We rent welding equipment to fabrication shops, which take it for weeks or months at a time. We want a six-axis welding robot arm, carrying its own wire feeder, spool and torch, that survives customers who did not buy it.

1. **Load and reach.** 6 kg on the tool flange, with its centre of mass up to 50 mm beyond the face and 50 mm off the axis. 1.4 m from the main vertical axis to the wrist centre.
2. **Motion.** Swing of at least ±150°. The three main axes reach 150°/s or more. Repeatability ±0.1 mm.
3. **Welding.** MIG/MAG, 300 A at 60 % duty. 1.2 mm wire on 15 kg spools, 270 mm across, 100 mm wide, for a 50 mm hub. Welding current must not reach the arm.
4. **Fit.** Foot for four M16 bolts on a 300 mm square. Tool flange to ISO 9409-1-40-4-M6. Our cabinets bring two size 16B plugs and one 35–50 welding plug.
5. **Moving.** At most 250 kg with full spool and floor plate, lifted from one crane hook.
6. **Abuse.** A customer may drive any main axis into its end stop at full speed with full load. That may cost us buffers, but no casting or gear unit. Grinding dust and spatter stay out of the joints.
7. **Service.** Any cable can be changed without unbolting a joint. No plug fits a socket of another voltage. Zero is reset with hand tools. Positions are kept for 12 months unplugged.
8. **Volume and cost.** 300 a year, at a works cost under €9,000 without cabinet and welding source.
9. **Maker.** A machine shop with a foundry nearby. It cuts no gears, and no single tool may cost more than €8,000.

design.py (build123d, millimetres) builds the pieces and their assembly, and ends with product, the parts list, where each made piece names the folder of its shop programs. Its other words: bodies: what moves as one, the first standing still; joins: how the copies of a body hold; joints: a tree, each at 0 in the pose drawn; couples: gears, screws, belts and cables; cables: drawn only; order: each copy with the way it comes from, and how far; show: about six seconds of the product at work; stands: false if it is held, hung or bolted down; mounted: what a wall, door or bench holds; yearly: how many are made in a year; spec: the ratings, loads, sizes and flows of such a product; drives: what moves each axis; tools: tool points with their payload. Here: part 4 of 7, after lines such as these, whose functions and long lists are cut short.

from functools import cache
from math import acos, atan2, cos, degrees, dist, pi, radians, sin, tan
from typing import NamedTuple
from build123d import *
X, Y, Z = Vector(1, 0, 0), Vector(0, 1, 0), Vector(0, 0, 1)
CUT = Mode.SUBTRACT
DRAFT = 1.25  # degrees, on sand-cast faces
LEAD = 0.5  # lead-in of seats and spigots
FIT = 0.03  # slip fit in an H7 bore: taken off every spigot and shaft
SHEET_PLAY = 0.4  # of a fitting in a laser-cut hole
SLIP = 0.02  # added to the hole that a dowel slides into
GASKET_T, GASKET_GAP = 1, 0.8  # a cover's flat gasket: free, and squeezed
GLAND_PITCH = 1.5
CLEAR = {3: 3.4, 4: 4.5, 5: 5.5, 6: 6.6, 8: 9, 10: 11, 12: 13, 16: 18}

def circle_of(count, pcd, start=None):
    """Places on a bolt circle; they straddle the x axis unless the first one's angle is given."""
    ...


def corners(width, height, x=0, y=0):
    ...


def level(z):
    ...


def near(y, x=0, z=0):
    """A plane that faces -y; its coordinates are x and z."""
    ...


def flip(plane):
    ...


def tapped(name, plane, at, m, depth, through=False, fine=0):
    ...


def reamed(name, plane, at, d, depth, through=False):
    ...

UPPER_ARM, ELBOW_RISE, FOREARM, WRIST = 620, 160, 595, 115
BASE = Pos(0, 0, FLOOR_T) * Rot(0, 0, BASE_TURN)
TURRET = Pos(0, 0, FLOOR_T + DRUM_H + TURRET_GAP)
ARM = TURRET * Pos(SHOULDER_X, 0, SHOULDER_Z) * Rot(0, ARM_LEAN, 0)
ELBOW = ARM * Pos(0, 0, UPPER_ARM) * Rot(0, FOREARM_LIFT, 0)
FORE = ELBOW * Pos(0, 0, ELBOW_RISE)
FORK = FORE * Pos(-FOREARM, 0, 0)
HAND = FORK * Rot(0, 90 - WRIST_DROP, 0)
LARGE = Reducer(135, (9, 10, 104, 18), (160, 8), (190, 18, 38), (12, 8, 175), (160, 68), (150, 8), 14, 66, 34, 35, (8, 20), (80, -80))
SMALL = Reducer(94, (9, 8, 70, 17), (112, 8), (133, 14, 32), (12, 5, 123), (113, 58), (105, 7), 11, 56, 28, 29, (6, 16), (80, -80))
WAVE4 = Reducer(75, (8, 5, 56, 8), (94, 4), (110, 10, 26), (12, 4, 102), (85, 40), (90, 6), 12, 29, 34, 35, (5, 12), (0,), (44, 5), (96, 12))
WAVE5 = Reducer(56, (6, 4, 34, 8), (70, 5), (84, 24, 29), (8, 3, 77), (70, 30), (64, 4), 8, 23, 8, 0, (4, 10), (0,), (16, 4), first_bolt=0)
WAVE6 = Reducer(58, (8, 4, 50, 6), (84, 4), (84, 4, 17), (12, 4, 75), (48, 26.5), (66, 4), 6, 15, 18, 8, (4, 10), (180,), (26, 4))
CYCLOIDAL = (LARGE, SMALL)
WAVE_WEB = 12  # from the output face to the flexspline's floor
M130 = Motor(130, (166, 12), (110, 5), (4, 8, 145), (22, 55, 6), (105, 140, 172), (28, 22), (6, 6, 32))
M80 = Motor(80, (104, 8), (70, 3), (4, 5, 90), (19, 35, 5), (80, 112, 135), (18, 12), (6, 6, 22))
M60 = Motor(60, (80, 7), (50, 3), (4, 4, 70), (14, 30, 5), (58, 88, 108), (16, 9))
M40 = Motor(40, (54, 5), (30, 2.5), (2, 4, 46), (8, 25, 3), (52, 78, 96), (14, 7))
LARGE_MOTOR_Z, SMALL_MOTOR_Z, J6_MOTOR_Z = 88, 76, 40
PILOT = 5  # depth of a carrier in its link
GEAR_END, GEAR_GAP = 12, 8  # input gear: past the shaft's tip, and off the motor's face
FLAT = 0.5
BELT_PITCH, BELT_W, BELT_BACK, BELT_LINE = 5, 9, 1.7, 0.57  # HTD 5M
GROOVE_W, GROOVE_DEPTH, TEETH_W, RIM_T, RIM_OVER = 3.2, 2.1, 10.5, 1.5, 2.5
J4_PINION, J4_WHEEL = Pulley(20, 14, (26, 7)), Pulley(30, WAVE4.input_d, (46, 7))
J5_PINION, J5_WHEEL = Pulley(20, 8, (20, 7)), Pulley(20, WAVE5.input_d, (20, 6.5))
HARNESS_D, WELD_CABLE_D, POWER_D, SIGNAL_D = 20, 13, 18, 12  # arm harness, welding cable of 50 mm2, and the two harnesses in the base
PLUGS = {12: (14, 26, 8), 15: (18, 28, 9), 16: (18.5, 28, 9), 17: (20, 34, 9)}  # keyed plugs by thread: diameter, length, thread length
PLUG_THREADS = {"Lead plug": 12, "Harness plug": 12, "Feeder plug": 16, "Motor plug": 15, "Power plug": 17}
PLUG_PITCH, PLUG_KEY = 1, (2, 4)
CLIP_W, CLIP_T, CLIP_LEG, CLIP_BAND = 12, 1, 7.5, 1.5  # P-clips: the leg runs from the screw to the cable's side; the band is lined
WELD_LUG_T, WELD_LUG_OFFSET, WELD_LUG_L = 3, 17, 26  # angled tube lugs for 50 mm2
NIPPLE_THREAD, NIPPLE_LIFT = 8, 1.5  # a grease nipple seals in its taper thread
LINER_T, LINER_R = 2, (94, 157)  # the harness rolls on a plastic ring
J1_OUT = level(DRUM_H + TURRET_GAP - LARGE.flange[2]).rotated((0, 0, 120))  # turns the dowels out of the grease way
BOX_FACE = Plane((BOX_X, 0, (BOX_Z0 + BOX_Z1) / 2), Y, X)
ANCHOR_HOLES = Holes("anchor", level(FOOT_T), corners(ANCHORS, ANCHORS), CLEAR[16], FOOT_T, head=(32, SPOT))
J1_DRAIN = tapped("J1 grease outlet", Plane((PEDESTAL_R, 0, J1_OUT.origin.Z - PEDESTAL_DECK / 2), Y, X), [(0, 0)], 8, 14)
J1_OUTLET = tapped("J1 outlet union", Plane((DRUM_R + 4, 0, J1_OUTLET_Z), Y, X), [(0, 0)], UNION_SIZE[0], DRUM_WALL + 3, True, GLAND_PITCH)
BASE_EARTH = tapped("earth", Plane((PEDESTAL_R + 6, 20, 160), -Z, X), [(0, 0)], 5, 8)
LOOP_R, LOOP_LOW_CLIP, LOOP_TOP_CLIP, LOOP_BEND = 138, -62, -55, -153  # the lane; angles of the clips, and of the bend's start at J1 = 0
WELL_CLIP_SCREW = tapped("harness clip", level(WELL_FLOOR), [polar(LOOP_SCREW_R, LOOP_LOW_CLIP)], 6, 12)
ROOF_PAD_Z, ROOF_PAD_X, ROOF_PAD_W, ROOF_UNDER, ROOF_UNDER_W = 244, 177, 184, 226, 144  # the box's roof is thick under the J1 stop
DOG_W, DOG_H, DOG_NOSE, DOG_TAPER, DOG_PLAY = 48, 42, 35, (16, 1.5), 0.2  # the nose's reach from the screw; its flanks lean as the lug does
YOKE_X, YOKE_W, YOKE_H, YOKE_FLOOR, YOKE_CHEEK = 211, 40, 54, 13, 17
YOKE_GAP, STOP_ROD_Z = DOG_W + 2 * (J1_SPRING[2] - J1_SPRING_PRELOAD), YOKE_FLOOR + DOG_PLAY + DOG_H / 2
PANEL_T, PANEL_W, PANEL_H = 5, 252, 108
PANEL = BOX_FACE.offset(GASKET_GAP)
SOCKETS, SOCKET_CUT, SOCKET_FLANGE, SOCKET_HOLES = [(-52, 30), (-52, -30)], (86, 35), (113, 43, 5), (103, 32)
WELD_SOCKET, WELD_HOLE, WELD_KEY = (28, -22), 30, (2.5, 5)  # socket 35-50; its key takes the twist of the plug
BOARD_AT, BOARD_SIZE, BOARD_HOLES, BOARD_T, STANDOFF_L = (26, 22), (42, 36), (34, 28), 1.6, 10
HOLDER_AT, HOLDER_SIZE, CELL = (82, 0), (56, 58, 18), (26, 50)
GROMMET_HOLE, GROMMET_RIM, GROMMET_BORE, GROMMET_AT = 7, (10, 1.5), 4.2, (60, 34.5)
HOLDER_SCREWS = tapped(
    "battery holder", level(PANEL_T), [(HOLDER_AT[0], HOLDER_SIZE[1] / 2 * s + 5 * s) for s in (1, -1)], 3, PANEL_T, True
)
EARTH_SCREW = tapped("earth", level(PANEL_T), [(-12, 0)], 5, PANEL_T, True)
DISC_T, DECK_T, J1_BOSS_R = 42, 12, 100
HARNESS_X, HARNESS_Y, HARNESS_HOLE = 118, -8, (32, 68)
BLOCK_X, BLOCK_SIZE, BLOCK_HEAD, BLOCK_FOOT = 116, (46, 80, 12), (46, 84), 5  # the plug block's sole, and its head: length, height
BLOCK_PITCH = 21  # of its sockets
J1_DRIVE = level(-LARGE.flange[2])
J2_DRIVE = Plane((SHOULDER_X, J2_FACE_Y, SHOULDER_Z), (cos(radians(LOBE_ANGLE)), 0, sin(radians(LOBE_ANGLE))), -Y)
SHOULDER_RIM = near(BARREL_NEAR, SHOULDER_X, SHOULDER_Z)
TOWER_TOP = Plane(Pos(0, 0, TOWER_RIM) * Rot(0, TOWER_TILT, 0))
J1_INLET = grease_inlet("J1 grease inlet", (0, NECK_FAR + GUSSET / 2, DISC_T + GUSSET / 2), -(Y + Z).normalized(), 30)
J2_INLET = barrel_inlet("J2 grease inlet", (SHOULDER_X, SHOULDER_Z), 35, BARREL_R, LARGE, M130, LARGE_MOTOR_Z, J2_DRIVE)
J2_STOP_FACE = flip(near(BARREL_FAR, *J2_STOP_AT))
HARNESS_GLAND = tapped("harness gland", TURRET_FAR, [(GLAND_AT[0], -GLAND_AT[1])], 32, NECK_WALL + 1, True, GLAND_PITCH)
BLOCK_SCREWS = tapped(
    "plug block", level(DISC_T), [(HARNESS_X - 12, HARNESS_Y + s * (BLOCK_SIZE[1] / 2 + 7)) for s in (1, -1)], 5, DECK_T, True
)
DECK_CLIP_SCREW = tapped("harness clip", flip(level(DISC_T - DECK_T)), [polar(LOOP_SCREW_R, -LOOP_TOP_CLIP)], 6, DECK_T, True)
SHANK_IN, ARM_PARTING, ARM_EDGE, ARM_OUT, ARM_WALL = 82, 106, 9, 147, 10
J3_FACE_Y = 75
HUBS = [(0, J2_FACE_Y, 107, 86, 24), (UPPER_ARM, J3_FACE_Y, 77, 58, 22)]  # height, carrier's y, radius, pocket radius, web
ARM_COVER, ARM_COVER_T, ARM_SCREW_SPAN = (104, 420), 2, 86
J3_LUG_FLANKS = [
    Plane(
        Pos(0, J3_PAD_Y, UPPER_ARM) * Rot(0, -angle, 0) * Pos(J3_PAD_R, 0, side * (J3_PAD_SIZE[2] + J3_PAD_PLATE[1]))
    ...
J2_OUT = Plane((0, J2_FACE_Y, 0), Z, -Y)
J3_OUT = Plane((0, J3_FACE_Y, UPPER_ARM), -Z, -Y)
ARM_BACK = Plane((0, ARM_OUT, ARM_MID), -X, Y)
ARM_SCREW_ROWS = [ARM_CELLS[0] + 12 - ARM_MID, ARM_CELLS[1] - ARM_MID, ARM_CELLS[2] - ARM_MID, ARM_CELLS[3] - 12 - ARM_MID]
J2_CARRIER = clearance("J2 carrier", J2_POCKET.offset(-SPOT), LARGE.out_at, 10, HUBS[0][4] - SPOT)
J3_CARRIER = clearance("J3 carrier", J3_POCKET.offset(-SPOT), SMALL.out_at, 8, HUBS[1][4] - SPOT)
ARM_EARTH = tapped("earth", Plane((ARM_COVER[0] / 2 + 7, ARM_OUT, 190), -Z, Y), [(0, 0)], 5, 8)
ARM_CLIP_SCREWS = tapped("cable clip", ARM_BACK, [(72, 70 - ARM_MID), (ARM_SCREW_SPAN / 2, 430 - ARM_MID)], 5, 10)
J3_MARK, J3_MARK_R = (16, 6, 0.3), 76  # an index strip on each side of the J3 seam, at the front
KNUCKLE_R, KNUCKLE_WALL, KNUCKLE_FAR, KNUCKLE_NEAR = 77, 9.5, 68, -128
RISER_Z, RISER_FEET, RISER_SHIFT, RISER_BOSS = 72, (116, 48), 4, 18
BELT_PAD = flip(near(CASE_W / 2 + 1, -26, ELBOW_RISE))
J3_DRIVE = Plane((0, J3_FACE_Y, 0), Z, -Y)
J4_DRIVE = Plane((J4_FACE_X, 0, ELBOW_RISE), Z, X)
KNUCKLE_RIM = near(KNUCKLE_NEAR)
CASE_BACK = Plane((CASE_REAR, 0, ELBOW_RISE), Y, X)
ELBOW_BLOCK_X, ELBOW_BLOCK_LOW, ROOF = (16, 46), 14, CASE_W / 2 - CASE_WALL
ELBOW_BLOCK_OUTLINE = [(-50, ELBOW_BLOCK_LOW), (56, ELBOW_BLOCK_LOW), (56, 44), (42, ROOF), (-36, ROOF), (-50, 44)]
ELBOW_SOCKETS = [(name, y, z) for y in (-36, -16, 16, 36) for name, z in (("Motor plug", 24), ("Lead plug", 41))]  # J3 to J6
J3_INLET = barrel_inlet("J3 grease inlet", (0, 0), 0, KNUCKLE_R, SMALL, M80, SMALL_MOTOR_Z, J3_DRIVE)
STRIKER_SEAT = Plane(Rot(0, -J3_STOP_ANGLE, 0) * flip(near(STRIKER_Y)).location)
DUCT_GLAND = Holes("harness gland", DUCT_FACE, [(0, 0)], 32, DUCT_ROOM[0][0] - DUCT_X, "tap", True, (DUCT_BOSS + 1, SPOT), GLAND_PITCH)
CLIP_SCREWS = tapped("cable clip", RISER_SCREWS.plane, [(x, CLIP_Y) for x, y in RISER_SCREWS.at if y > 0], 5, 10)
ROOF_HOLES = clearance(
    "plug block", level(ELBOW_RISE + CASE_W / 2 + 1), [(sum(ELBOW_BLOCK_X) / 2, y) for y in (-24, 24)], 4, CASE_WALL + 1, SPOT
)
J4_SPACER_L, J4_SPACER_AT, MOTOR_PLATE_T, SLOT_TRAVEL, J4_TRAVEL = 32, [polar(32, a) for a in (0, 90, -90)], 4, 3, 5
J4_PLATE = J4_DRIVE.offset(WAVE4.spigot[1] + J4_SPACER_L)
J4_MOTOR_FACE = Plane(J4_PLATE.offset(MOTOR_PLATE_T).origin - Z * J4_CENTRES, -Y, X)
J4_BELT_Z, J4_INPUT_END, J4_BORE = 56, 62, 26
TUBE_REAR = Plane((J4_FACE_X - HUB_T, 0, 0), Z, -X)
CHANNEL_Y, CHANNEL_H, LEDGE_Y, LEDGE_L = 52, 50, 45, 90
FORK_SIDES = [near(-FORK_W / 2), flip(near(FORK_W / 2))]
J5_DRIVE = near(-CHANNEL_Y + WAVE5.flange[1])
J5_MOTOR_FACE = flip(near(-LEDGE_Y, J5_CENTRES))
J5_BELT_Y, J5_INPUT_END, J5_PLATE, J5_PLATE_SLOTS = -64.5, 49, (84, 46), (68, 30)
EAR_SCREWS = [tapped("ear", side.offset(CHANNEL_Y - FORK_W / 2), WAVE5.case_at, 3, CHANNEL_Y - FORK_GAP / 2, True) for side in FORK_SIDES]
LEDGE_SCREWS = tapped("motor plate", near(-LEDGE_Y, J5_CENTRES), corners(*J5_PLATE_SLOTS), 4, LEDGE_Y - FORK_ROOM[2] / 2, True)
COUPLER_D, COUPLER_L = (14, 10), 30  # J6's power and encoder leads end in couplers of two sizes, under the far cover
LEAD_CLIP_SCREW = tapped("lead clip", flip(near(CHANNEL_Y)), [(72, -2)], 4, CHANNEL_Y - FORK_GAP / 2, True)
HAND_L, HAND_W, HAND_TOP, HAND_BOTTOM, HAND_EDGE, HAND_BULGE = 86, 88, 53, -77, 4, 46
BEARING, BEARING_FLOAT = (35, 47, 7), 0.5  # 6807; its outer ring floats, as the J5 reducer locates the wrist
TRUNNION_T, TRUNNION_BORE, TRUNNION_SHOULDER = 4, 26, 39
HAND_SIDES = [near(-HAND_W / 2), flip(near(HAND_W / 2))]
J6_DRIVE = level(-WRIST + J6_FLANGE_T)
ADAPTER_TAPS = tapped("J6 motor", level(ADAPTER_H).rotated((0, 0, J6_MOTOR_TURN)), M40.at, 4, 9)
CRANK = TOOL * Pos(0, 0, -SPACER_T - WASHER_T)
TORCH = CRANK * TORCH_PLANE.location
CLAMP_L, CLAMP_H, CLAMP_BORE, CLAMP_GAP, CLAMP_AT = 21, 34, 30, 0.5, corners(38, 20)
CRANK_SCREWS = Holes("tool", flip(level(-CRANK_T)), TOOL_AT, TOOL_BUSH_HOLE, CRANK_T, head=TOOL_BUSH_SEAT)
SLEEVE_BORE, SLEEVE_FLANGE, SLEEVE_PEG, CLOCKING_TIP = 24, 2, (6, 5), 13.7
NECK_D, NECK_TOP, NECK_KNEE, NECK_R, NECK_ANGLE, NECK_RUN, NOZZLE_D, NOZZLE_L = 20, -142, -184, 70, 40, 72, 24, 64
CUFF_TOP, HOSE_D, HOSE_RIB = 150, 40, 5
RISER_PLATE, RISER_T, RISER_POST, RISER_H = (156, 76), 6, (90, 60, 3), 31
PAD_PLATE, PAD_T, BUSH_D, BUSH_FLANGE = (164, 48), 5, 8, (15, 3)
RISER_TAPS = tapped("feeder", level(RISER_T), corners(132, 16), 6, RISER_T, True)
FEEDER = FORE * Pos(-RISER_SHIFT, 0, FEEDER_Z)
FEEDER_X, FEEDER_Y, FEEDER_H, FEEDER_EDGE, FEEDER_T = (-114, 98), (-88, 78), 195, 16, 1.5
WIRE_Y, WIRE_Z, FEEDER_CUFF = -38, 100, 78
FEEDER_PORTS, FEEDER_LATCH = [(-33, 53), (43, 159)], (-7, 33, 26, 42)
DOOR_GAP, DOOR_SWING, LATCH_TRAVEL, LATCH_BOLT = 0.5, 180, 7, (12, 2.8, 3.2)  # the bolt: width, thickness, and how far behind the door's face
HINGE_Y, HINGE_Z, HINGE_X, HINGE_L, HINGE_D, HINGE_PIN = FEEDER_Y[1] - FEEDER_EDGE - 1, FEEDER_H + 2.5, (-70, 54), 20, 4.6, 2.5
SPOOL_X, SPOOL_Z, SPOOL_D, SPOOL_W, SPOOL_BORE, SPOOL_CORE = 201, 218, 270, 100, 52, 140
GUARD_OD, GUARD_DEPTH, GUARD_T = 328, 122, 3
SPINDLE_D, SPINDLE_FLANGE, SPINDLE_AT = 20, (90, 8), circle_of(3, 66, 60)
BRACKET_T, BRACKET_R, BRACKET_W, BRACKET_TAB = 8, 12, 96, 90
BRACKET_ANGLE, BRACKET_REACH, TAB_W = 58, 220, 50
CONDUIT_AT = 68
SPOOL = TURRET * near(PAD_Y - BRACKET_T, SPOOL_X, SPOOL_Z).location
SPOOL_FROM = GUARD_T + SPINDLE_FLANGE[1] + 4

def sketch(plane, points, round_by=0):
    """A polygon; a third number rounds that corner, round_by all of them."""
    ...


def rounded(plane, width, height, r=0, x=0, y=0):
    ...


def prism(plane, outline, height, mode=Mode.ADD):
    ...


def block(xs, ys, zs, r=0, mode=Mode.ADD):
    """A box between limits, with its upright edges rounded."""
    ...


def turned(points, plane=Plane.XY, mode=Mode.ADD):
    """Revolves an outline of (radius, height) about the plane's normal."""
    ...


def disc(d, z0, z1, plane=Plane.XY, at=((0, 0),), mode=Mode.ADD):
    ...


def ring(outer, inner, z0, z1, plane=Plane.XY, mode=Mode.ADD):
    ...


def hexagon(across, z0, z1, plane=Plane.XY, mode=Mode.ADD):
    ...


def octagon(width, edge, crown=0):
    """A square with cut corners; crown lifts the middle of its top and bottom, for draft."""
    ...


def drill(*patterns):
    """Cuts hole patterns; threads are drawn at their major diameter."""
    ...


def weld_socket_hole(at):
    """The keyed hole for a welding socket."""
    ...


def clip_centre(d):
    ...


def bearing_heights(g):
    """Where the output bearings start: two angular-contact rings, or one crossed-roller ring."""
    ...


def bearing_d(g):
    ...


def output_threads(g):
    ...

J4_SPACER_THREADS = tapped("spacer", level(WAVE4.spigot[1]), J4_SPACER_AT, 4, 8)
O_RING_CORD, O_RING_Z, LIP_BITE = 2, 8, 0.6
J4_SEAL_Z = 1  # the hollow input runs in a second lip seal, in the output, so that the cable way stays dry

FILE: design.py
@cache
def make_reducer_case(g):
    (nose, z0), (flange, z1, z2), (spigot, z3) = g.nose, g.flange, g.spigot
    with BuildPart() as case:
        for d, low, high in ((nose - FIT, z0, z1), (flange, z1, z2), (spigot - FIT, z2, z3)):
            if high > low:
                disc(d, low, high)
        chamfer([e for e in case.edges().filter_by(GeomType.CIRCLE) if min(abs(e.center().Z - z) for z in (z0, z3)) < 0.01], LEAD)
        front = bearing_heights(g)[0]
        disc(g.out_d + 0.6, z0, z3 if g in CYCLOIDAL else g.out_end + 0.5, mode=CUT)
        disc(g.seal[0], z0, front, mode=CUT)
        disc(bearing_d(g), front, front + g.bearing_w, mode=CUT)
        disc(CLEAR[g.bolts[1]], z1, z2, at=g.case_at, mode=CUT)
        if g in CYCLOIDAL:
            disc(g.seal[0], bearing_heights(g)[1], z3, mode=CUT)
            ring(spigot + 1, spigot - 1.6 * O_RING_CORD, z2 + O_RING_Z - 1.4, z2 + O_RING_Z + 1.4, mode=CUT)
        else:
            disc(g.input_d + FIT, z0, z3, mode=CUT)
            disc(g.input_seal[0], z3 - g.input_seal[1], z3, mode=CUT)
        if g is WAVE4:
            drill(J4_SPACER_THREADS)
    return case.part


@cache
def make_reducer_output(g):
    r = (g.out_d - FIT) / 2
    with BuildPart() as output:
        turned([(g.centre_d / 2, 0), (r - LEAD, 0), (r, LEAD), (r, g.out_end), (g.centre_d / 2, g.out_end)])
        for z in bearing_heights(g):
            ring(g.out_d + 1, g.out_d - 2, z - 0.03, z + g.bearing_w + 0.03, mode=CUT)
        drill(output_threads(g), reamed("dowel", flip(level(0)), g.dowel_at, g.dowel[0] + SLIP, g.dowel[1] / 2 + 1))
        if g not in CYCLOIDAL:
            disc(g.out_d - 7.8, WAVE_WEB, g.out_end, mode=CUT)
        if g is WAVE4:
            disc(g.input_seal[0], 0, J4_SEAL_Z + g.input_seal[1], mode=CUT)
    return output.part


@cache
def make_output_bearing(g):
    with BuildPart() as bearing:
        ring(bearing_d(g), g.out_d - 1.95, 0, g.bearing_w)
    return bearing.part


@cache
def make_oil_seal(shaft, size):
    """A radial shaft seal; its lip is drawn free, smaller than the shaft that it runs on."""
    outer, inner, w = size[0] / 2, (shaft - FIT) / 2, size[1]
    with BuildPart() as seal:
        turned(
            [
                (outer, 0), (outer, w), (outer - 1, w), (outer - 1, 1), (inner + 1.2, 1), (inner + 1.2, w - 1),
                (inner - LIP_BITE, w - 1.5), (inner + 0.4, 1), (inner + 0.4, 0)
            ]
        )
    return seal.part


@cache
def make_o_ring(g):
    with BuildPart() as o_ring:
        with Locations((0, 0, g.flange[2] + O_RING_Z)):
            Torus(g.spigot[0] / 2 - 0.4 * O_RING_CORD, O_RING_CORD / 2)
    return o_ring.part


@cache
def make_input_gear(g, m):
    """On the motor's shaft, in the motor's coordinates."""
    d, length, thread = m.shaft
    with BuildPart() as gear:
        disc(g.input_d, -length - GEAR_END, -GEAR_GAP)
        disc(d, -length, 0, mode=CUT)
        block((0, d / 2 + 2.8), (-m.key[0] / 2, m.key[0] / 2), (-length, 0), mode=CUT)
        disc(CLEAR[thread], -length - GEAR_END, 0, mode=CUT)
    return gear.part


def wave_generator(g, end):
    with BuildPart() as wave:
        disc(g.out_d - 8, WAVE_WEB + 0.1, g.out_end + 0.4)
        disc(g.input_d - FIT, J4_SEAL_Z + 0.5 if g is WAVE4 else g.out_end, end)
        if g is WAVE6:
            d, length, thread = M40.shaft
            disc(d, J6_MOTOR_Z - length, end, mode=CUT)
            block((d / 2 - FLAT, d / 2 + 1), (-d / 2, d / 2), (J6_MOTOR_Z - length, end))
            disc(CLEAR[thread], 0, end, mode=CUT)
        else:
            block((g.input_d / 2 - FLAT, g.input_d), (-g.input_d, g.input_d), (g.spigot[1] + 1, end), mode=CUT)
        if g is WAVE4:
            disc(J4_BORE, 0, end, mode=CUT)
    return wave.part


def make_j4_wave_generator():
    return wave_generator(WAVE4, J4_INPUT_END)


def make_j5_wave_generator():
    return wave_generator(WAVE5, J5_INPUT_END)


def make_j6_wave_generator():
    return wave_generator(WAVE6, J6_MOTOR_Z - 7)

SPACER_THREAD = tapped("spacer", level(J4_SPACER_L), [(0, 0)], 4, 9)


@cache
def make_hex_spacer():
    with BuildPart() as spacer:
        hexagon(7, 0, J4_SPACER_L)
        disc(4, -6, 0)
        drill(SPACER_THREAD)
    return spacer.part


# ================================================================ bought: electrics
INSERT_DEPTH = 18


@cache
def make_heavy_connector():
    w, h, t = SOCKET_FLANGE
    with BuildPart() as housing:
        block((-46.5, 46.5), (-5, h / 2 + 16), (13, 22), 4)
        block((-44.5, 44.5), (-5, h / 2 + 9), (13, 22), mode=CUT)
        block((-w / 2, w / 2), (-h / 2, h / 2), (0, t), 5)
        block((-44.6, 44.6), (1 - h / 2, h / 2 - 1), (t, 29), 5)
        block((-41, 41), (5 - h / 2, h / 2 - 5), (14, 29), 2, CUT)
        block((2 - SOCKET_CUT[0] / 2, SOCKET_CUT[0] / 2 - 2), (2 - SOCKET_CUT[1] / 2, SOCKET_CUT[1] / 2 - 2), (-INSERT_DEPTH, 0))
        disc(2.5, 14, 24, at=[(5.5 + 11 * i, 9 * j) for i in range(-3, 3) for j in (-1, 0, 1)])
        block((37, 41), (-3, 3), (14, 27))
        disc(CLEAR[4], 0, t, at=corners(*SOCKET_HOLES), mode=CUT)
    return housing.part


# Welding sockets and plug of size 35-50, with a 13 mm pin; the pin's cam draws it tight like a steep thread
WELD_PIN, WELD_CAM, WELD_CONTACT, WELD_COLLAR, WELD_THREAD, WELD_NUT_T = (13, 20), 4, (18, 26), 16, (1.4, 12), 6
WELD_PLUG_D, WELD_PLUG_LEG = 26, (15, 55)  # the angle plug's leg: its height over the socket, and its length
LUG_THREAD = tapped("lug", flip(level(-WELD_CONTACT[1])), [(0, 0)], 8, 11)


@cache
def make_welding_socket():
    r, contact = WELD_HOLE / 2, WELD_CONTACT[0] / 2
    with BuildPart() as socket:
        turned([(contact, -WELD_THREAD[1]), (r, -WELD_THREAD[1]), (r, 0), (20, 0), (18, WELD_COLLAR), (contact, WELD_COLLAR)])
        block((r - 1, r + WELD_KEY[0]), (-WELD_KEY[1] / 2, WELD_KEY[1] / 2), (-WELD_THREAD[0], 0))
    return socket.part


@cache
def make_welding_contact():
    with BuildPart() as contact:
        disc(WELD_CONTACT[0], -WELD_CONTACT[1], WELD_COLLAR - 2)
        disc(WELD_PIN[0], WELD_COLLAR - WELD_PIN[1] - 3, WELD_COLLAR, mode=CUT)
        drill(LUG_THREAD)
    return contact.part


@cache
def make_welding_socket_nut():
    with BuildPart() as nut:
        hexagon(36, -WELD_NUT_T, 0)
        disc(WELD_HOLE, -WELD_NUT_T, 0, mode=CUT)
    return nut.part


def make_welding_plug():
    """About the mouth of its socket; its leg points along -y."""
    height, length = WELD_PLUG_LEG
    with BuildPart() as body:
        disc(WELD_PIN[0], -WELD_PIN[1], 0)
        turned([(0, 0), (WELD_PLUG_D / 2 + 2, 0), (WELD_PLUG_D / 2 + 2, 2 * height, 5), (0, 2 * height)])
        leg = [(0, 0), (WELD_PLUG_D / 2, 0), (WELD_PLUG_D / 2 - 1, length - 20), (WELD_CABLE_D / 2 + 2, length), (0, length)]
        turned(leg, near(0, 0, height))
    return body.part


@cache
def make_welding_lug():
    """About its screw; the barrel stands on x."""
    with BuildPart() as lug:
        disc(18, 0, WELD_LUG_T)
        block((0, WELD_LUG_OFFSET), (-6, 6), (0, WELD_LUG_T))
        disc(WELD_CABLE_D, 0, WELD_LUG_L, at=[(WELD_LUG_OFFSET, 0)])
        disc(8.4, 0, WELD_LUG_T, mode=CUT)
    return lug.part


BOOT_ROOM, BOOT_WALL, BOOT_SKIRT, BOOT_CUFF = (19, 12), 2.5, 13, 6  # the room over the lug: width, height


def make_lug_boot():
    """It covers contact, lug and screw, grips the lug's barrel, and ends on the cable's insulation."""
    (width, height), barrel = BOOT_ROOM, [(WELD_LUG_OFFSET, 0)]
    with BuildPart() as boot:
        disc(WELD_CABLE_D + 2 * BOOT_WALL, 0, WELD_LUG_L + BOOT_CUFF, at=barrel)
        for wall, mode in ((BOOT_WALL, Mode.ADD), (0, CUT)):
            with BuildSketch(level(-BOOT_SKIRT)):
                with Locations((WELD_LUG_OFFSET / 2, 0)):
                    SlotCenterToCenter(WELD_LUG_OFFSET, width + 2 * wall)
            extrude(amount=BOOT_SKIRT + height + wall, mode=mode)
        disc(WELD_CABLE_D - 0.4, 0, WELD_LUG_L + BOOT_CUFF, at=barrel, mode=CUT)
    return boot.part


def contact_carrier(m, plane, play, mode):
    """The keyed insert of a round socket, or with play the room for it in the plug."""
    depth, r = PLUGS[m][2], m / 2 - 3 + play
    disc(2 * r, -depth, -1 + play, plane, mode=mode)
    prism(plane, rounded(plane.offset(-depth), PLUG_KEY[1] + 2 * play, PLUG_KEY[0] + 2 * play, 0, r - 1), depth - 1 + play, mode)


def round_socket(m, plane):
    disc(m, -PLUGS[m][2], 0, plane, mode=CUT)
    contact_carrier(m, plane, 0, Mode.ADD)


@cache
def make_round_plug(m):
    d, length, depth = PLUGS[m]
    with BuildPart() as body:
        grip = [(d / 2, 0), (d / 2, 10), (d / 2 - 1, 11), (d / 2 - 1, length - 4), (d / 2 - 3, length), (0, length)]
        turned([(0, 0.5 - depth), (m / 2, 0.5 - depth), (m / 2, 0), *grip])
        contact_carrier(m, Plane.XY, 0.1, CUT)
    return body.part


CELL_AT = [(s * (CELL[0] + 1) / 2, 0) for s in (1, -1)]
CELL_Z = 2 + CELL[0] / 2


def make_battery_holder():
    w, length, h = HOLDER_SIZE
    with BuildPart() as holder:
        block((-w / 2, w / 2), (-length / 2, length / 2), (0, h), 2)
        block((-6, 6), (-length / 2 - 9, length / 2 + 9), (0, 2), 3)
        for x, _ in CELL_AT:
            disc(CELL[0], -CELL[1] / 2, CELL[1] / 2, near(0, x, CELL_Z), mode=CUT)
        disc(CLEAR[3], 0, 2, at=[(0, y) for _, y in HOLDER_SCREWS.at], mode=CUT)
    return holder.part


@cache
def make_cell():
    with BuildPart() as cell:
        disc(CELL[0], -CELL[1] / 2, CELL[1] / 2)
        fillet(cell.edges().filter_by(GeomType.CIRCLE), 1)
    return cell.part


# Plug and face of each socket, in the coordinates of the turret and of the J4 axis
HEAD_NEAR = HARNESS_Y - BLOCK_SIZE[1] / 2
HEAD_TOP = Plane((BLOCK_X, HEAD_NEAR + BLOCK_HEAD[0] / 2, DISC_T + BLOCK_HEAD[1]))
HEAD_SIDE = Plane((BLOCK_X, HEAD_NEAR + BLOCK_HEAD[0], DISC_T + BLOCK_SIZE[2] + 1.5 * BLOCK_PITCH), -X, Y)


def block_socket(face, column, row):
    return face.shift_origin(face.from_local_coords((column * BLOCK_PITCH, row * BLOCK_PITCH)))


# On top: power and encoder of J1, then of J2. Toward the gland: power of J3 to J6, their encoders, and the feeder
TURRET_SOCKETS = [
    (name, block_socket(HEAD_TOP, column, row))
    for name, column, row in (("Power plug", 0.5, 0.5), ("Lead plug", -0.5, 0.5), ("Power plug", -0.5, -0.5), ("Lead plug", 0.5, -0.5))
]
ARM_SOCKETS = [
    (name, block_socket(HEAD_SIDE, column, row))
    for name, (row, column) in zip(["Motor plug"] * 4 + ["Harness plug", "Feeder plug"], [(r, c) for r in (0, 1, -1) for c in (-0.5, 0.5)])
]
GAS_COUPLING, GAS_COLLET = block_socket(HEAD_SIDE, 0, -0.5), (10, 6)  # push-in, for the 6 mm hose
ELBOW_BLOCK_SOCKETS = [(name, Plane((ELBOW_BLOCK_X[1], y, z), Y, X)) for name, y, z in ELBOW_SOCKETS]
ELBOW_BLOCK_THREADS = tapped("block", level(ROOF), ROOF_HOLES.at, 4, 11)


def make_turret_plug_block():
    """The potted head of the two base harnesses."""
    (w, length, h), x, y, ear = BLOCK_SIZE, BLOCK_X, HARNESS_Y, BLOCK_SCREWS.at[0][0]
    with BuildPart() as plugs:
        block((x - w / 2, x + w / 2), (y - length / 2, y + length / 2), (DISC_T, DISC_T + h), 3)
        block((x - w / 2, x + w / 2), (HEAD_NEAR, HEAD_SIDE.origin.Y), (DISC_T, HEAD_TOP.origin.Z), 3)
        block((ear - 6, ear + 6), (y - length / 2 - 13, y + length / 2 + 13), (DISC_T, DISC_T + BLOCK_FOOT), 4)
        disc(CLEAR[5], DISC_T, DISC_T + BLOCK_FOOT, at=BLOCK_SCREWS.at, mode=CUT)
        ring(GAS_COLLET[0], 6, 0, GAS_COLLET[1], GAS_COUPLING)
        for name, face in TURRET_SOCKETS + ARM_SOCKETS:
            round_socket(PLUG_THREADS[name], face)
    return plugs.part


def make_elbow_plug_block():
    """The potted head of the arm harness; a driver passes through it to the J4 plate's upper screw."""
    front, length = Plane((ELBOW_BLOCK_X[0], 0, 0), Y, X), ELBOW_BLOCK_X[1] - ELBOW_BLOCK_X[0]
    with BuildPart() as plugs:
        prism(front, sketch(front, ELBOW_BLOCK_OUTLINE, 5), length)
        disc(12, 0, length, front, [J4_SPACER_AT[0][::-1]], CUT)
        drill(ELBOW_BLOCK_THREADS)
        for name, face in ELBOW_BLOCK_SOCKETS:
            round_socket(PLUG_THREADS[name], face)
    return plugs.part


# ================================================================ bought: wire feeder, torch, spool
def feeder_section(x, inset):
    (y0, y1), e, top = FEEDER_Y, FEEDER_EDGE - 0.6 * inset, FEEDER_H - inset
    y0, y1 = y0 + inset, y1 - inset
    return sketch(Plane((x, 0, 0), Y, X), [(y0, inset), (y1, inset), (y1, top - e), (y1 - e, top), (y0 + e, top), (y0, top - e)])


def door_zone(gap):
    """Where the feeder's door stands for its case: the near side and the top."""
    with BuildPart(mode=Mode.PRIVATE) as zone:
        block((FEEDER_X[0] + FEEDER_T + gap, FEEDER_X[1] - FEEDER_T - gap), (FEEDER_Y[0], HINGE_Y - gap), (FEEDER_T + gap, FEEDER_H))
    return zone.part


def feeder_shell():
    extrude(feeder_section(FEEDER_X[0], 0), FEEDER_X[1] - FEEDER_X[0], dir=X)
    extrude(feeder_section(FEEDER_X[0] + FEEDER_T, FEEDER_T), FEEDER_X[1] - FEEDER_X[0] - 2 * FEEDER_T, dir=X, mode=CUT)


def feeder_front(y, z):
    return Plane((FEEDER_X[0], y, z), Y, -X)


def feeder_rear(y, z):
    return Plane((FEEDER_X[1], y, z), Y, X)


# The small fittings go through the sheet on an M12 x 1.5 stub, the torch socket on one of M20
STUB_D, STUB_L, STUB_HOLE, SOCKET_STUB = 12, 8, 12.3, 20
FEEDER_REAR_PORTS = {"gas": (-52, 20), "signal": (-16, 20)}  # y, z
PORT_FACES = [feeder_rear(*p) for p in FEEDER_REAR_PORTS.values()] + [feeder_front(*p) for p in FEEDER_PORTS]
SOCKET_FACE, INLET_FACE, LATCH_FACE = feeder_front(WIRE_Y, WIRE_Z), feeder_rear(WIRE_Y, WIRE_Z), near(FEEDER_Y[0], *FEEDER_LATCH[:2])
CURRENT_FACE = feeder_rear(40, 108)
HINGE_AXIS = Plane((0, HINGE_Y, HINGE_Z), Y, X)
PORT_L, INLET_L, DRIVE_FOOT, DRIVE_Z = 9, 110, 3, FEEDER_T + PAD_T
DRIVE_PLUG, PORT_BORE = (42, 16, 70), 6.5
TERMINAL_HEAD, TERMINAL_REACH, TERMINAL_STEM, TERMINAL_BARB = (20, 16), 24, 12, 18  # the torch socket's brass core
TERMINAL_THREAD = tapped("lug", flip(level(-STUB_L - TERMINAL_HEAD[1])), [(TERMINAL_REACH, 0)], 8, 11)
FEEDER_EARTH = tapped("earth", level(FEEDER_T + 5), [(50, -66)], 5, FEEDER_T + 5, True)  # in a weld nut
VALVE_THREAD = tapped("gas port", PORT_FACES[0].offset(-FEEDER_T), [(0, 0)], STUB_D, 10, fine=GLAND_PITCH)
LATCH_BODY, LATCH_THUMB = (22, 38, 8), (14, 11, -3)  # the thumb slide: width, height, and its lower edge when shut


def make_feeder_case():
    (width, thick, behind), x = LATCH_BOLT, FEEDER_LATCH[0]
    inside = FEEDER_Y[0] + FEEDER_T
    with BuildPart() as case:
        feeder_shell()
        add(door_zone(0), mode=CUT)
        disc(CLEAR[6], 0, FEEDER_T, at=RISER_TAPS.at, mode=CUT)
        disc(9, -FEEDER_T, 0, feeder_front(-65, 11), mode=CUT)
        turned([(0, 0), (2.5, 0), (2.5, 0.6), (1.5, 1.5), (0, 1.5)], feeder_front(26, 88))  # a rivet's head
        for face in (*PORT_FACES, INLET_FACE):
            disc(STUB_HOLE, -FEEDER_T, 0, face, mode=CUT)
        disc(SOCKET_STUB + SHEET_PLAY, -FEEDER_T, 0, SOCKET_FACE, mode=CUT)
        prism(CURRENT_FACE, CURRENT_FACE * weld_socket_hole((0, 0)), -FEEDER_T, CUT)
        # the lip that the door shuts on, and the slot for its bolt
        block((FEEDER_X[0] + 8, FEEDER_X[1] - 8), (inside, inside + 1.2), (FEEDER_T, 5))
        block((x - width / 2 - 1, x + width / 2 + 1), (FEEDER_Y[0] + behind - 0.3, FEEDER_Y[0] + behind + thick + 0.3), (0, FEEDER_T), mode=CUT)
        # knuckles, with the heels that the open door lies on
        for xs in [sorted((centre + s * (HINGE_L / 2 + 0.3), centre + s * HINGE_L)) for centre in HINGE_X for s in (1, -1)]:
            disc(HINGE_D, *xs, HINGE_AXIS)
            block(xs, (HINGE_Y, HINGE_Y + 4), (FEEDER_H - 3, HINGE_Z))
            block(xs, (HINGE_Y + 3, HINGE_Y + 8), (FEEDER_H - 8, 2 * HINGE_Z - FEEDER_H))
        disc(HINGE_PIN, *FEEDER_X, HINGE_AXIS, mode=CUT)
        disc(10, FEEDER_T, FEEDER_EARTH.depth, at=FEEDER_EARTH.at)
        drill(FEEDER_EARTH)
    return case.part


def make_hinge_pin():
    with BuildPart() as pin:
        disc(HINGE_PIN, HINGE_X[0] - HINGE_L, HINGE_X[1] + HINGE_L)
    return pin.part


def make_feeder_door():
    with BuildPart() as door:
        feeder_shell()
        add(door_zone(DOOR_GAP), mode=Mode.INTERSECT)
        prism(LATCH_FACE, rounded(LATCH_FACE, *LATCH_BODY[:2]), -FEEDER_T, CUT)
        for centre in HINGE_X:
            xs = (centre - HINGE_L / 2, centre + HINGE_L / 2)
            block((centre - HINGE_L - DOOR_GAP, centre + HINGE_L + DOOR_GAP), (HINGE_Y - 3, HINGE_Y), (FEEDER_H - 2, FEEDER_H), mode=CUT)
            disc(HINGE_D, *xs, HINGE_AXIS)
            block(xs, (HINGE_Y - 7, HINGE_Y - DOOR_GAP), (FEEDER_H, HINGE_Z))
        disc(HINGE_PIN + 0.1, *FEEDER_X, HINGE_AXIS, mode=CUT)
    return door.part


def make_feeder_latch():
    """The latch's housing; the ends of its window stop the thumb slide."""
    face, (w, h), (width, thick, behind) = Plane.XY, FEEDER_LATCH[2:], LATCH_BOLT
    low, top = LATCH_THUMB[2], LATCH_THUMB[2] + LATCH_THUMB[1] + LATCH_TRAVEL
    with BuildPart() as latch:
        prism(face, rounded(face, w, h, 2), 3)
        prism(face, rounded(face, *LATCH_BODY[:2]), -LATCH_BODY[2])
        prism(face, rounded(face.offset(3), w - 10, h - 10, 1), -2, CUT)
        block((-LATCH_THUMB[0] / 2 - 0.2, LATCH_THUMB[0] / 2 + 0.2), (low, top), (-behind, 3), mode=CUT)
        block((-width / 2 - 0.2, width / 2 + 0.2), (-h / 2, top), (-behind - thick - 0.2, 0.2 - behind), mode=CUT)
    return latch.part


def make_latch_bolt():
    """A spring in the housing holds it down, in the slot of the case's floor."""
    (width, thick, behind), (w, h, low) = LATCH_BOLT, LATCH_THUMB
    with BuildPart() as bolt:
        block((-width / 2, width / 2), (-FEEDER_LATCH[1] - 1, low + h), (-behind - thick, -behind))
        block((-width / 2, width / 2), (low, low + h), (-behind, 1))
        block((-w / 2, w / 2), (low, low + h), (1, 4), 1)
    return bolt.part


def ribbed(z0, z1):
    """The outline of a corrugated sleeve."""
    crest, root = HOSE_D / 2 + 1.5, HOSE_D / 2 - 1
    return [p for z in range(z0, z1, HOSE_RIB) for p in ((root, z), (crest, z + 1), (crest, z + 3), (root, z + 4))] + [(root, z1)]


def make_feeder_socket():
    """The torch's socket, with the cuff of its cable."""
    with BuildPart() as socket:
        extrude(rounded(Plane.XY, 84, 16, 7), 3)
        turned([(0, 0), (31, 0), (31, 4), (25, 6), (25, 14), (22, 16), (22, 33), *ribbed(33, FEEDER_CUFF), (0, FEEDER_CUFF)])
        disc(SOCKET_STUB, -STUB_L, 0)
        disc(TERMINAL_STEM, -STUB_L, FEEDER_CUFF, mode=CUT)
    return socket.part


def make_torch_terminal():
    """The socket's brass core: it takes in current and gas, and the wire runs through it."""
    (width, thick), barb = TERMINAL_HEAD, near(0, 0, -STUB_L - TERMINAL_HEAD[1] / 2)
    with BuildPart() as core:
        block((-width / 2, TERMINAL_REACH + width / 2), (-width / 2, width / 2), (-STUB_L - thick, -STUB_L), 4)
        disc(TERMINAL_STEM, -STUB_L, FEEDER_CUFF)
        disc(6, -TERMINAL_BARB, 0, barb)
        disc(2 * LINER, -STUB_L - thick + 3, FEEDER_CUFF, mode=CUT)
        disc(2, -STUB_L - thick, 0, mode=CUT)
        disc(3, -TERMINAL_BARB, 0, barb, mode=CUT)
        drill(TERMINAL_THREAD)
    return core.part


@cache
def make_feeder_port():
    with BuildPart() as port:
        turned(
            [
                (PORT_BORE / 2, -STUB_L), (STUB_D / 2, -STUB_L), (STUB_D / 2, 0), (16, 0), (15, 3), (8, 4), (7, PORT_L),
                (PORT_BORE / 2, PORT_L)
            ]
        )
    return port.part


def make_wire_inlet():
    with BuildPart() as inlet:
        turned([(1, -STUB_L), (STUB_D / 2, -STUB_L), (STUB_D / 2, 0), (10, 0), (10, 55), (7, 60), (7, 85), (5.5, INLET_L), (1, INLET_L)])
    return inlet.part


def make_feeder_drive():
    """Geared motor, four rolls, pressure arm and guides."""
    plate = near(-8)
    with BuildPart() as drive:
        block((-52, 48), (-14, -8), (DRIVE_Z, 150))
        block((-74, 74), (-16, 16), (DRIVE_Z, DRIVE_Z + DRIVE_FOOT), 4)
        disc(BUSH_D + SHEET_PLAY, DRIVE_Z, DRIVE_Z + DRIVE_FOOT, at=RISER_TAPS.at, mode=CUT)
        disc(70, -68, 0, plate, [(-2, 70)])
        block((30, DRIVE_PLUG[0]), (DRIVE_PLUG[1] - 4, DRIVE_PLUG[1] + 4), (DRIVE_PLUG[2] - 3, DRIVE_PLUG[2] + 3))
        rolls = [(x, WIRE_Z + s * 15.6) for x in (-24, 20) for s in (1, -1)]
        disc(10, 0, 26, plate, rolls)
        disc(30, 24, 36, plate, rolls)
        block((-44, 44), (-30, -14), (WIRE_Z + 34, WIRE_Z + 44))
        block((34, 42), (-30, -14), (WIRE_Z + 44, WIRE_Z + 70), 3)
        for x0, x1, post in ((FEEDER_X[0] + STUB_L + TERMINAL_HEAD[1] + 0.5, -42, -46), (38, FEEDER_X[1] - STUB_L - 0.5, 42)):
            ring(9, 2, x0, x1, Plane((0, WIRE_Y, WIRE_Z), Y, X))
            block((post - 3, post + 3), (WIRE_Y + 3, -14), (WIRE_Z - 3, WIRE_Z + 3))
    return drive.part


def make_gas_valve():
    with BuildPart() as valve:
        block((FEEDER_X[1] - FEEDER_T - 22, FEEDER_X[1] - FEEDER_T), (-62, -26), (9, 31))
        disc(20, 31, 60, at=[(FEEDER_X[1] - 13, -50)])
        drill(VALVE_THREAD)
    return valve.part


STRAP_ENDS = [(9, -33), (17, -123)]
LINER = 2.5


SLEEVE_END, SLEEVE_COLLARS = CLAMP_H / 2 + SLEEVE_FLANGE, (18, 23)


def make_torch_sleeve():
    """It lies whole between the torch's live core and the clamp."""
    r, (upper, lower) = CLAMP_BORE / 2, SLEEVE_COLLARS
    with BuildPart() as sleeve:
        turned(
            [
                (SLEEVE_BORE / 2, SLEEVE_END), (upper, SLEEVE_END), (upper, CLAMP_H / 2), (r, CLAMP_H / 2), (r, -CLAMP_H / 2),
                (lower, -CLAMP_H / 2), (lower, -SLEEVE_END), (SLEEVE_BORE / 2, -SLEEVE_END)
            ]
        )
        disc(SLEEVE_PEG[0] - 0.1, r - 1, r + SLEEVE_PEG[1], Plane.YZ)
    return sleeve.part


def make_torch_body():
    """Core, collision sensor and neck block."""
    core, (upper, lower) = SLEEVE_BORE / 2, SLEEVE_COLLARS
    with BuildPart() as body:
        steps = [
            (upper, 36), (upper, SLEEVE_END), (core, SLEEVE_END), (core, -SLEEVE_END), (lower, -SLEEVE_END), (lower, -38),
            (12, -38), (12, -74), (22, -74), (23, -76), (23, -86), (15, -88), (19, -94), (15, -99), (19, -104), (15, -110)
        ]
        turned([(LINER, 36), *steps, (LINER, -110)])
        disc(9, -74, -38, at=circle_of(3, 35, -45))
        prism(Plane.XY, sketch(level(NECK_TOP), octagon(40, 5)), -108 - NECK_TOP)
        block((-40, -21), (-13, 13), (-72, -36), 2)
        # screw heads: of the strap, of the cuff's collar, and on the switch
        for x, z in STRAP_ENDS:
            hexagon(11, 12, 36, near(0, x, z))
        disc(10, 12, 22, near(0, 10, 26))
        hexagon(5, 19, 22, near(0, 10, 26), CUT)
        disc(4, 13, 14.5, near(0), [(-28, z) for z in (-50, -56, -67)])
        disc(6, -36, -33, at=[(-34, 0)])
        disc(2 * LINER, NECK_TOP, 0, mode=CUT)
    return body.part


def make_torch_strap():
    """The braided lead that bridges the collision sensor."""
    (x0, z0), (x1, z1) = STRAP_ENDS
    with BuildPart() as strap:
        with BuildLine() as path:
            Spline((x0 - 3, -31.5, z0 - 4), (-13, -32, -58), (-17, -32, -82), (-6, -31, -106), (x1 - 4, -29, z1 + 3))
        with BuildSketch(Plane(path.line @ 0, z_dir=path.line % 0)):
            Circle(8)
        sweep(path=path.line)
        add(make_torch_body(), mode=CUT)
    return strap.part


NECK_BEND = Plane(Pos(NECK_R, 0, NECK_KNEE) * Rot(0, -NECK_ANGLE, 0) * Pos(-NECK_R, 0, 0))
NOZZLE = NECK_BEND.offset(-NECK_RUN)


def make_torch_neck():
    with BuildPart() as neck:
        with BuildLine() as path:
            Line((0, 0, NECK_TOP), (0, 0, NECK_KNEE))
            TangentArc((0, 0, NECK_KNEE), NECK_BEND.origin, tangent=-Z)
            Line(NECK_BEND.origin, NOZZLE.origin)
        with BuildSketch(level(NECK_TOP)):
            Circle(NECK_D / 2)
            Circle(LINER, mode=CUT)
        sweep(path=path.line)
    return neck.part


def make_torch_nozzle():
    r = NOZZLE_D / 2
    with BuildPart() as nozzle:
        turned([(5, 0), (r - 1, 0), (r, -2), (r, -40), (r - 2.5, -NOZZLE_L), (r - 4, -NOZZLE_L), (r - 2.5, -40), (r - 2.5, -12), (5, -12)])
    return nozzle.part


def make_contact_tip():
    with BuildPart() as tip:
        turned([(LINER, 0), (5, 0), (5, -30), (4, -30), (4, 8 - NOZZLE_L), (2.5, -NOZZLE_L), (0.7, -NOZZLE_L), (0.7, -30), (LINER, -26)])
        disc(1.5, -6, 6, near(0, 0, -20), mode=CUT)
    return tip.part


def make_torch_cuff():
    with BuildPart() as cuff:
        turned([(LINER, 36), (22, 36), (25, 40), (25, 64), (22, 70), *ribbed(70, CUFF_TOP), (LINER, CUFF_TOP)])
    return cuff.part


def make_spool_guard():
    with BuildPart() as guard:
        disc(GUARD_OD, 0, GUARD_DEPTH)
        fillet(guard.edges().sort_by(Axis.Z)[0], 10)
        turned(
            [
                (0, GUARD_T), (GUARD_OD / 2 - 11, GUARD_T), (GUARD_OD / 2 - GUARD_T, 11), (GUARD_OD / 2 - GUARD_T, GUARD_DEPTH),
                (0, GUARD_DEPTH)
            ],
            mode=CUT
        )
        disc(SPINDLE_BOSS + SHEET_PLAY, 0, GUARD_T, at=SPINDLE_AT, mode=CUT)
        prism(Plane.YZ, rounded(Plane.YZ.offset(100), 90, 80, 10, 60, CONDUIT_AT - BRACKET_T), 80, CUT)
    return guard.part


SPINDLE_BOSS = 16  # three bosses pass the guard, so that the screws clamp steel on steel
SPINDLE_THREADS = tapped("spindle", flip(level(0)), [(x, -y) for x, y in SPINDLE_AT], 8, GUARD_T + SPINDLE_FLANGE[1], True)
NUT_FROM = SPOOL_FROM + SPOOL_W - 14
HUB_D = SPOOL_BORE - 1.5


def make_spool_spindle():
    with BuildPart() as spindle:
        disc(SPINDLE_FLANGE[0], GUARD_T, GUARD_T + SPINDLE_FLANGE[1])
        disc(SPINDLE_BOSS, 0, GUARD_T, at=SPINDLE_AT)
        disc(SPINDLE_D, GUARD_T, NUT_FROM)
        disc(SPINDLE_D + 12, NUT_FROM - 8, NUT_FROM)
        drill(SPINDLE_THREADS)
    return spindle.part


def make_spool_hub():
    low = GUARD_T + SPINDLE_FLANGE[1] + 0.05
    with BuildPart() as hub:
        disc(110, low, SPOOL_FROM)
        disc(HUB_D, SPOOL_FROM, NUT_FROM + 16)
        disc(9, SPOOL_FROM, SPOOL_FROM + 12, at=[(44.5, 0)])
        disc(SPINDLE_D + 0.08, low, NUT_FROM, mode=CUT)
        disc(SPINDLE_D + 14, NUT_FROM - 8.05, NUT_FROM + 16, mode=CUT)
    return hub.part


def make_spool_nut():
    with BuildPart() as nut:
        disc(80, NUT_FROM, NUT_FROM + 22)
        disc(30, NUT_FROM + 4, NUT_FROM + 22, at=circle_of(6, 94), mode=CUT)
        disc(HUB_D, NUT_FROM, NUT_FROM + 18, mode=CUT)
        disc(46, NUT_FROM + 20, NUT_FROM + 22, mode=CUT)
    return nut.part


def make_spool():
    r, core, z0, z1 = SPOOL_D / 2, SPOOL_CORE / 2, SPOOL_FROM, SPOOL_FROM + SPOOL_W
    with BuildPart() as spool:
        turned(
            [
                (SPOOL_BORE / 2, z0), (r, z0), (r, z0 + 4), (core, z0 + 4), (core, z1 - 6), (r, z1 - 6), (r, z1), (r - 4, z1),
                (r - 4, z1 - 3), (core + 2, z1 - 3), (core + 2, z1), (core - 4, z1), (core - 4, NUT_FROM), (SPOOL_BORE / 2, NUT_FROM)
            ]
        )
        with BuildSketch(level(z1 - 3)):
            with PolarLocations((r + core) / 2 - 1, 24):
                Rectangle(r - core - 4, 2)
        extrude(amount=2.5)
        disc(10, z0, z0 + 14, at=[(44.5, 0)], mode=CUT)
    return spool.part


COIL_D = 256


def make_wire_coil():
    with BuildPart() as coil:
        ring(COIL_D, SPOOL_CORE, SPOOL_FROM + 4, SPOOL_FROM + SPOOL_W - 6)
    return coil.part


# ================================================================ places
def on(frame, plane, x=0, y=0, z=0):
    return frame * plane.location * Pos(x, y, z)


def at_holes(frame, holes, lift=0):
    return [on(frame, holes.plane, x, y, lift - (holes.head[1] if holes.head else 0)) for x, y in holes.at]


OVER = Rot(180, 0, 0)
HUB = on(ELBOW, J4_DRIVE)
TUBE = on(FORE, TUBE_REAR)
CASES = {1: on(TURRET, J1_DRIVE), 2: on(TURRET, J2_DRIVE), 3: on(ELBOW, J3_DRIVE), 4: HUB, 5: on(FORK, J5_DRIVE), 6: on(HAND, J6_DRIVE)}
OUTPUTS = {1: on(BASE, J1_OUT), 2: on(ARM, J2_OUT), 3: on(ARM, J3_OUT), 4: HUB, 5: on(HAND, J5_DRIVE), 6: CASES[6]}
ADAPTER = CASES[6] * Pos(0, 0, WAVE6.flange[2])
MOTORS = {
    1: CASES[1] * Pos(0, 0, LARGE_MOTOR_Z), 2: CASES[2] * Pos(0, 0, LARGE_MOTOR_Z), 3: CASES[3] * Pos(0, 0, SMALL_MOTOR_Z),
    4: on(ELBOW, J4_MOTOR_FACE), 5: on(FORK, J5_MOTOR_FACE), 6: on(ADAPTER, ADAPTER_TAPS.plane)
}
GEAR_OF = {1: LARGE, 2: LARGE, 3: SMALL, 4: WAVE4, 5: WAVE5, 6: WAVE6}
MOTOR_OF = {1: M130, 2: M130, 3: M80, 4: M60, 5: M40, 6: M40}
PULLEY_OFF = RIM_T + 0.5 + BELT_W / 2
J4_BELT = HUB * Pos(0, 0, J4_BELT_Z) * Rot(0, 0, 180)
J5_BELT = on(FORK, near(J5_BELT_Y))
PULLEYS = {
    J4_WHEEL: HUB * Pos(0, 0, J4_BELT_Z - PULLEY_OFF),
    J4_PINION: MOTORS[4] * Pos(0, 0, J4_BELT_Z + PULLEY_OFF - WAVE4.spigot[1] - J4_SPACER_L - MOTOR_PLATE_T) * OVER,
    J5_WHEEL: J5_BELT * Pos(0, 0, PULLEY_OFF) * OVER,
    J5_PINION: MOTORS[5] * Pos(0, 0, J5_BELT_Y + PULLEY_OFF + LEDGE_Y) * OVER,
}
J4_MOTOR_PLATE, J5_MOTOR_PLATE = on(ELBOW, J4_PLATE), MOTORS[5] * Pos(0, 0, -MOTOR_PLATE_T)
PANEL_OUT, PANEL_IN = on(BASE, PANEL, z=PANEL_T), on(BASE, PANEL) * OVER
BOARD = on(BASE, PANEL, *BOARD_AT, PANEL_T - STANDOFF_L) * OVER
HOLDER = PANEL_OUT * Pos(*HOLDER_AT)
GROMMET = on(BASE, PANEL, *GROMMET_AT)
YOKE = BASE * Pos(YOKE_X, 0, ROOF_PAD_Z)
DOG = YOKE * Pos(0, 0, STOP_ROD_Z)

J1_SPRINGS = [on(DOG, near(s * (YOKE_GAP + DOG_W) / 4)) for s in (1, -1)]
J3_PADS, STRIKER = [on(ARM, flank) for flank in J3_LUG_FLANKS], on(ELBOW, STRIKER_SEAT)
J3_MARKS = [
    link * Pos(-r, parting, z) * Rot(0, 0, -side * DRAFT) * Pos(0, rim - parting - side * (J3_MARK[1] / 2 + 0.5)) * Rot(0, -90, 0)
    for link, r, z, parting, rim, side in (
        (ARM, HUBS[1][2], UPPER_ARM, ARM_PARTING, J3_FACE_Y - PILOT, -1), (ELBOW, KNUCKLE_R, 0, 0, KNUCKLE_FAR, 1)
    )
]
STOP = on(TURRET, J2_STOP_FACE)
# Each cover lies on its gasket
GASKETS = {
    "Panel": on(BASE, BOX_FACE), "Shoulder": on(TURRET, SHOULDER_RIM), "Hood": on(TURRET, TOWER_TOP), "Elbow dome": on(ELBOW, KNUCKLE_RIM),
    "Elbow cover": on(ELBOW, CASE_BACK), "Belt cover": on(ELBOW, BELT_PAD), "Lid": HAND * Pos(0, 0, HAND_TOP), "Battery": HOLDER
}
SHOULDER_DOME, HOOD, ELBOW_DOME, BACK, BELT_LID, WRIST_LID, BATTERY_LID = (
    place * Pos(0, 0, GASKET_GAP) for place in list(GASKETS.values())[1:]
)
SADDLES = [on(ARM, ARM_BACK, 0, v, ARM_COVER_T) for v in ARM_SCREW_ROWS[1:3]]
SIDE_GASKETS = [on(FORK, side) for side in FORK_SIDES]
SIDES = [place * Pos(0, 0, GASKET_GAP) for place in SIDE_GASKETS]
CLAMP_RINGS = [on(ARM, holes.plane) for holes in (J2_CARRIER, J3_CARRIER)]
NIPPLES = [at_holes(link, inlet[0], NIPPLE_LIFT)[0] for link, inlet in ((TURRET, J1_INLET), (TURRET, J2_INLET), (ELBOW, J3_INLET))]
GREASE_OUT, GREASE_UNION = on(BASE, J1_DRAIN.plane), on(BASE, J1_OUTLET.plane)
TRUNNION = on(FORK, EAR_SCREWS[1].plane)
CASSETTE = TRUNNION * Pos(0, 0, TRUNNION_T)
WRIST_BEARING = on(HAND, HAND_SIDES[1], z=-BEARING[2])
RISER_FOOT = FORE * Pos(RISER_SHIFT, 0, RISER_Z)
RISER_TOP = FEEDER * Pos(0, 0, -RISER_T)
FEEDER_NUTS = [on(FEEDER, face, z=-FEEDER_T) for face in (*PORT_FACES[1:], INLET_FACE)]
TORCH_SOCKET, LATCH = on(FEEDER, SOCKET_FACE), on(FEEDER, LATCH_FACE)
REEL = SPOOL * Rot(0, 0, BRACKET_ANGLE)
BRACKET = REEL * Pos(0, 0, -BRACKET_T)
J4_SPACERS = [HUB * Pos(x, y, WAVE4.spigot[1]) for x, y in J4_SPACER_AT]
J4_WASHERS = [place * Pos(0, 0, J4_SPACER_L + MOTOR_PLATE_T) for place in J4_SPACERS]
J5_WASHERS = at_holes(FORK, LEDGE_SCREWS, MOTOR_PLATE_T)
ANCHOR_WASHERS = at_holes(BASE, ANCHOR_HOLES)
FEEDER_BUSHES = at_holes(RISER_TOP, RISER_TAPS, PAD_T + FEEDER_T + DRIVE_FOOT)
TOOL_BUSHES = at_holes(CRANK, CRANK_SCREWS)
FEEDER_WASHERS, TOOL_WASHERS = ([place * Pos(0, 0, BUSH_FLANGE[1]) for place in bushes] for bushes in (FEEDER_BUSHES, TOOL_BUSHES))
# Earth lugs: on the connector plate, in the base, on the upper arm and in the feeder
EARTH_LUGS = [
    PANEL_IN * Pos(EARTH_SCREW.at[0][0], -EARTH_SCREW.at[0][1]), at_holes(BASE, BASE_EARTH)[0] * Rot(0, 0, 180), *at_holes(ARM, ARM_EARTH),
    at_holes(FEEDER, FEEDER_EARTH)[0] * Rot(0, 0, -90)
]
WELD_SOCKETS = [PANEL_OUT * Pos(*WELD_SOCKET), on(FEEDER, CURRENT_FACE)]
WELD_NUTS = [place * Pos(0, 0, -wall) for place, wall in zip(WELD_SOCKETS, (PANEL_T, FEEDER_T))]
WELD_PLUG = WELD_SOCKETS[1] * Pos(0, 0, WELD_COLLAR)
WELD_LUGS = [
    on(WELD_SOCKETS[0], LUG_THREAD.plane), on(WELD_SOCKETS[1], LUG_THREAD.plane) * Rot(0, 0, -90),
    at_holes(TORCH_SOCKET, TERMINAL_THREAD)[0] * Rot(0, 0, 30)
]
WELL_CLIP = at_holes(BASE, WELL_CLIP_SCREW, LINER_T)[0] * Rot(0, 0, 90 + LOOP_LOW_CLIP)
DECK_CLIP = at_holes(TURRET, DECK_CLIP_SCREW)[0] * Rot(0, 0, 90 - LOOP_TOP_CLIP)
ARM_CLIPS = [place * Pos(0, 0, z) * Rot(0, 0, turn) for place, z, turn in zip(at_holes(ARM, ARM_CLIP_SCREWS), (0, ARM_COVER_T), (-90, 90))]
ELBOW_CLIPS = [place * Rot(0, 0, 180) for place in at_holes(ELBOW, CLIP_SCREWS)]
COUPLER_CLIPS = [at_holes(FORK, LEAD_CLIP_SCREW, 2 * CLIP_T * k)[0] * Rot(0, 0, turn) for k, turn in enumerate((180, 0))]
COUPLERS = [clip * Pos(*clip_centre(d)) * Rot(0, turn, 0) for clip, d, turn in zip(COUPLER_CLIPS, COUPLER_D, (90, -90))]
HARNESS_GLANDS = at_holes(TURRET, HARNESS_GLAND) + at_holes(ELBOW, DUCT_GLAND)
TURRET_PLUGS, ARM_PLUGS = ([on(TURRET, face) for _, face in sockets] for sockets in (TURRET_SOCKETS, ARM_SOCKETS))
ELBOW_PLUGS = [on(FORE, face) for _, face in ELBOW_BLOCK_SOCKETS]
PLUG_NAMES = [name for name, _ in TURRET_SOCKETS + ARM_SOCKETS + ELBOW_BLOCK_SOCKETS]


def strung(frame, at, run, beside=X):
    """The place of a thing that sits on a cable: z runs along the cable, and x lies toward beside."""
    run = Vector(run).normalized()
    return on(frame, Plane(at, Vector(beside) - run * run.dot(Vector(beside)), run))


TIES = [strung(ARM, (-16, 196, 512), (-0.1, 0.5, 0.85), -X), strung(ELBOW, (-102, 190, 44), (-0.62, -0.77, 0.12), Z)]
HOSE_TIE = strung(FEEDER, (FEEDER_X[0] - FEEDER_CUFF + 10, WIRE_Y, WIRE_Z), X, -Z)
SIGNAL_COUPLER = strung(FORE, (164, -6, 94), (0.3, -0.25, 0.9))
SWITCH_COUPLER = strung(TORCH, (-48, -4, 2), (0.6, -0.15, 0.8))
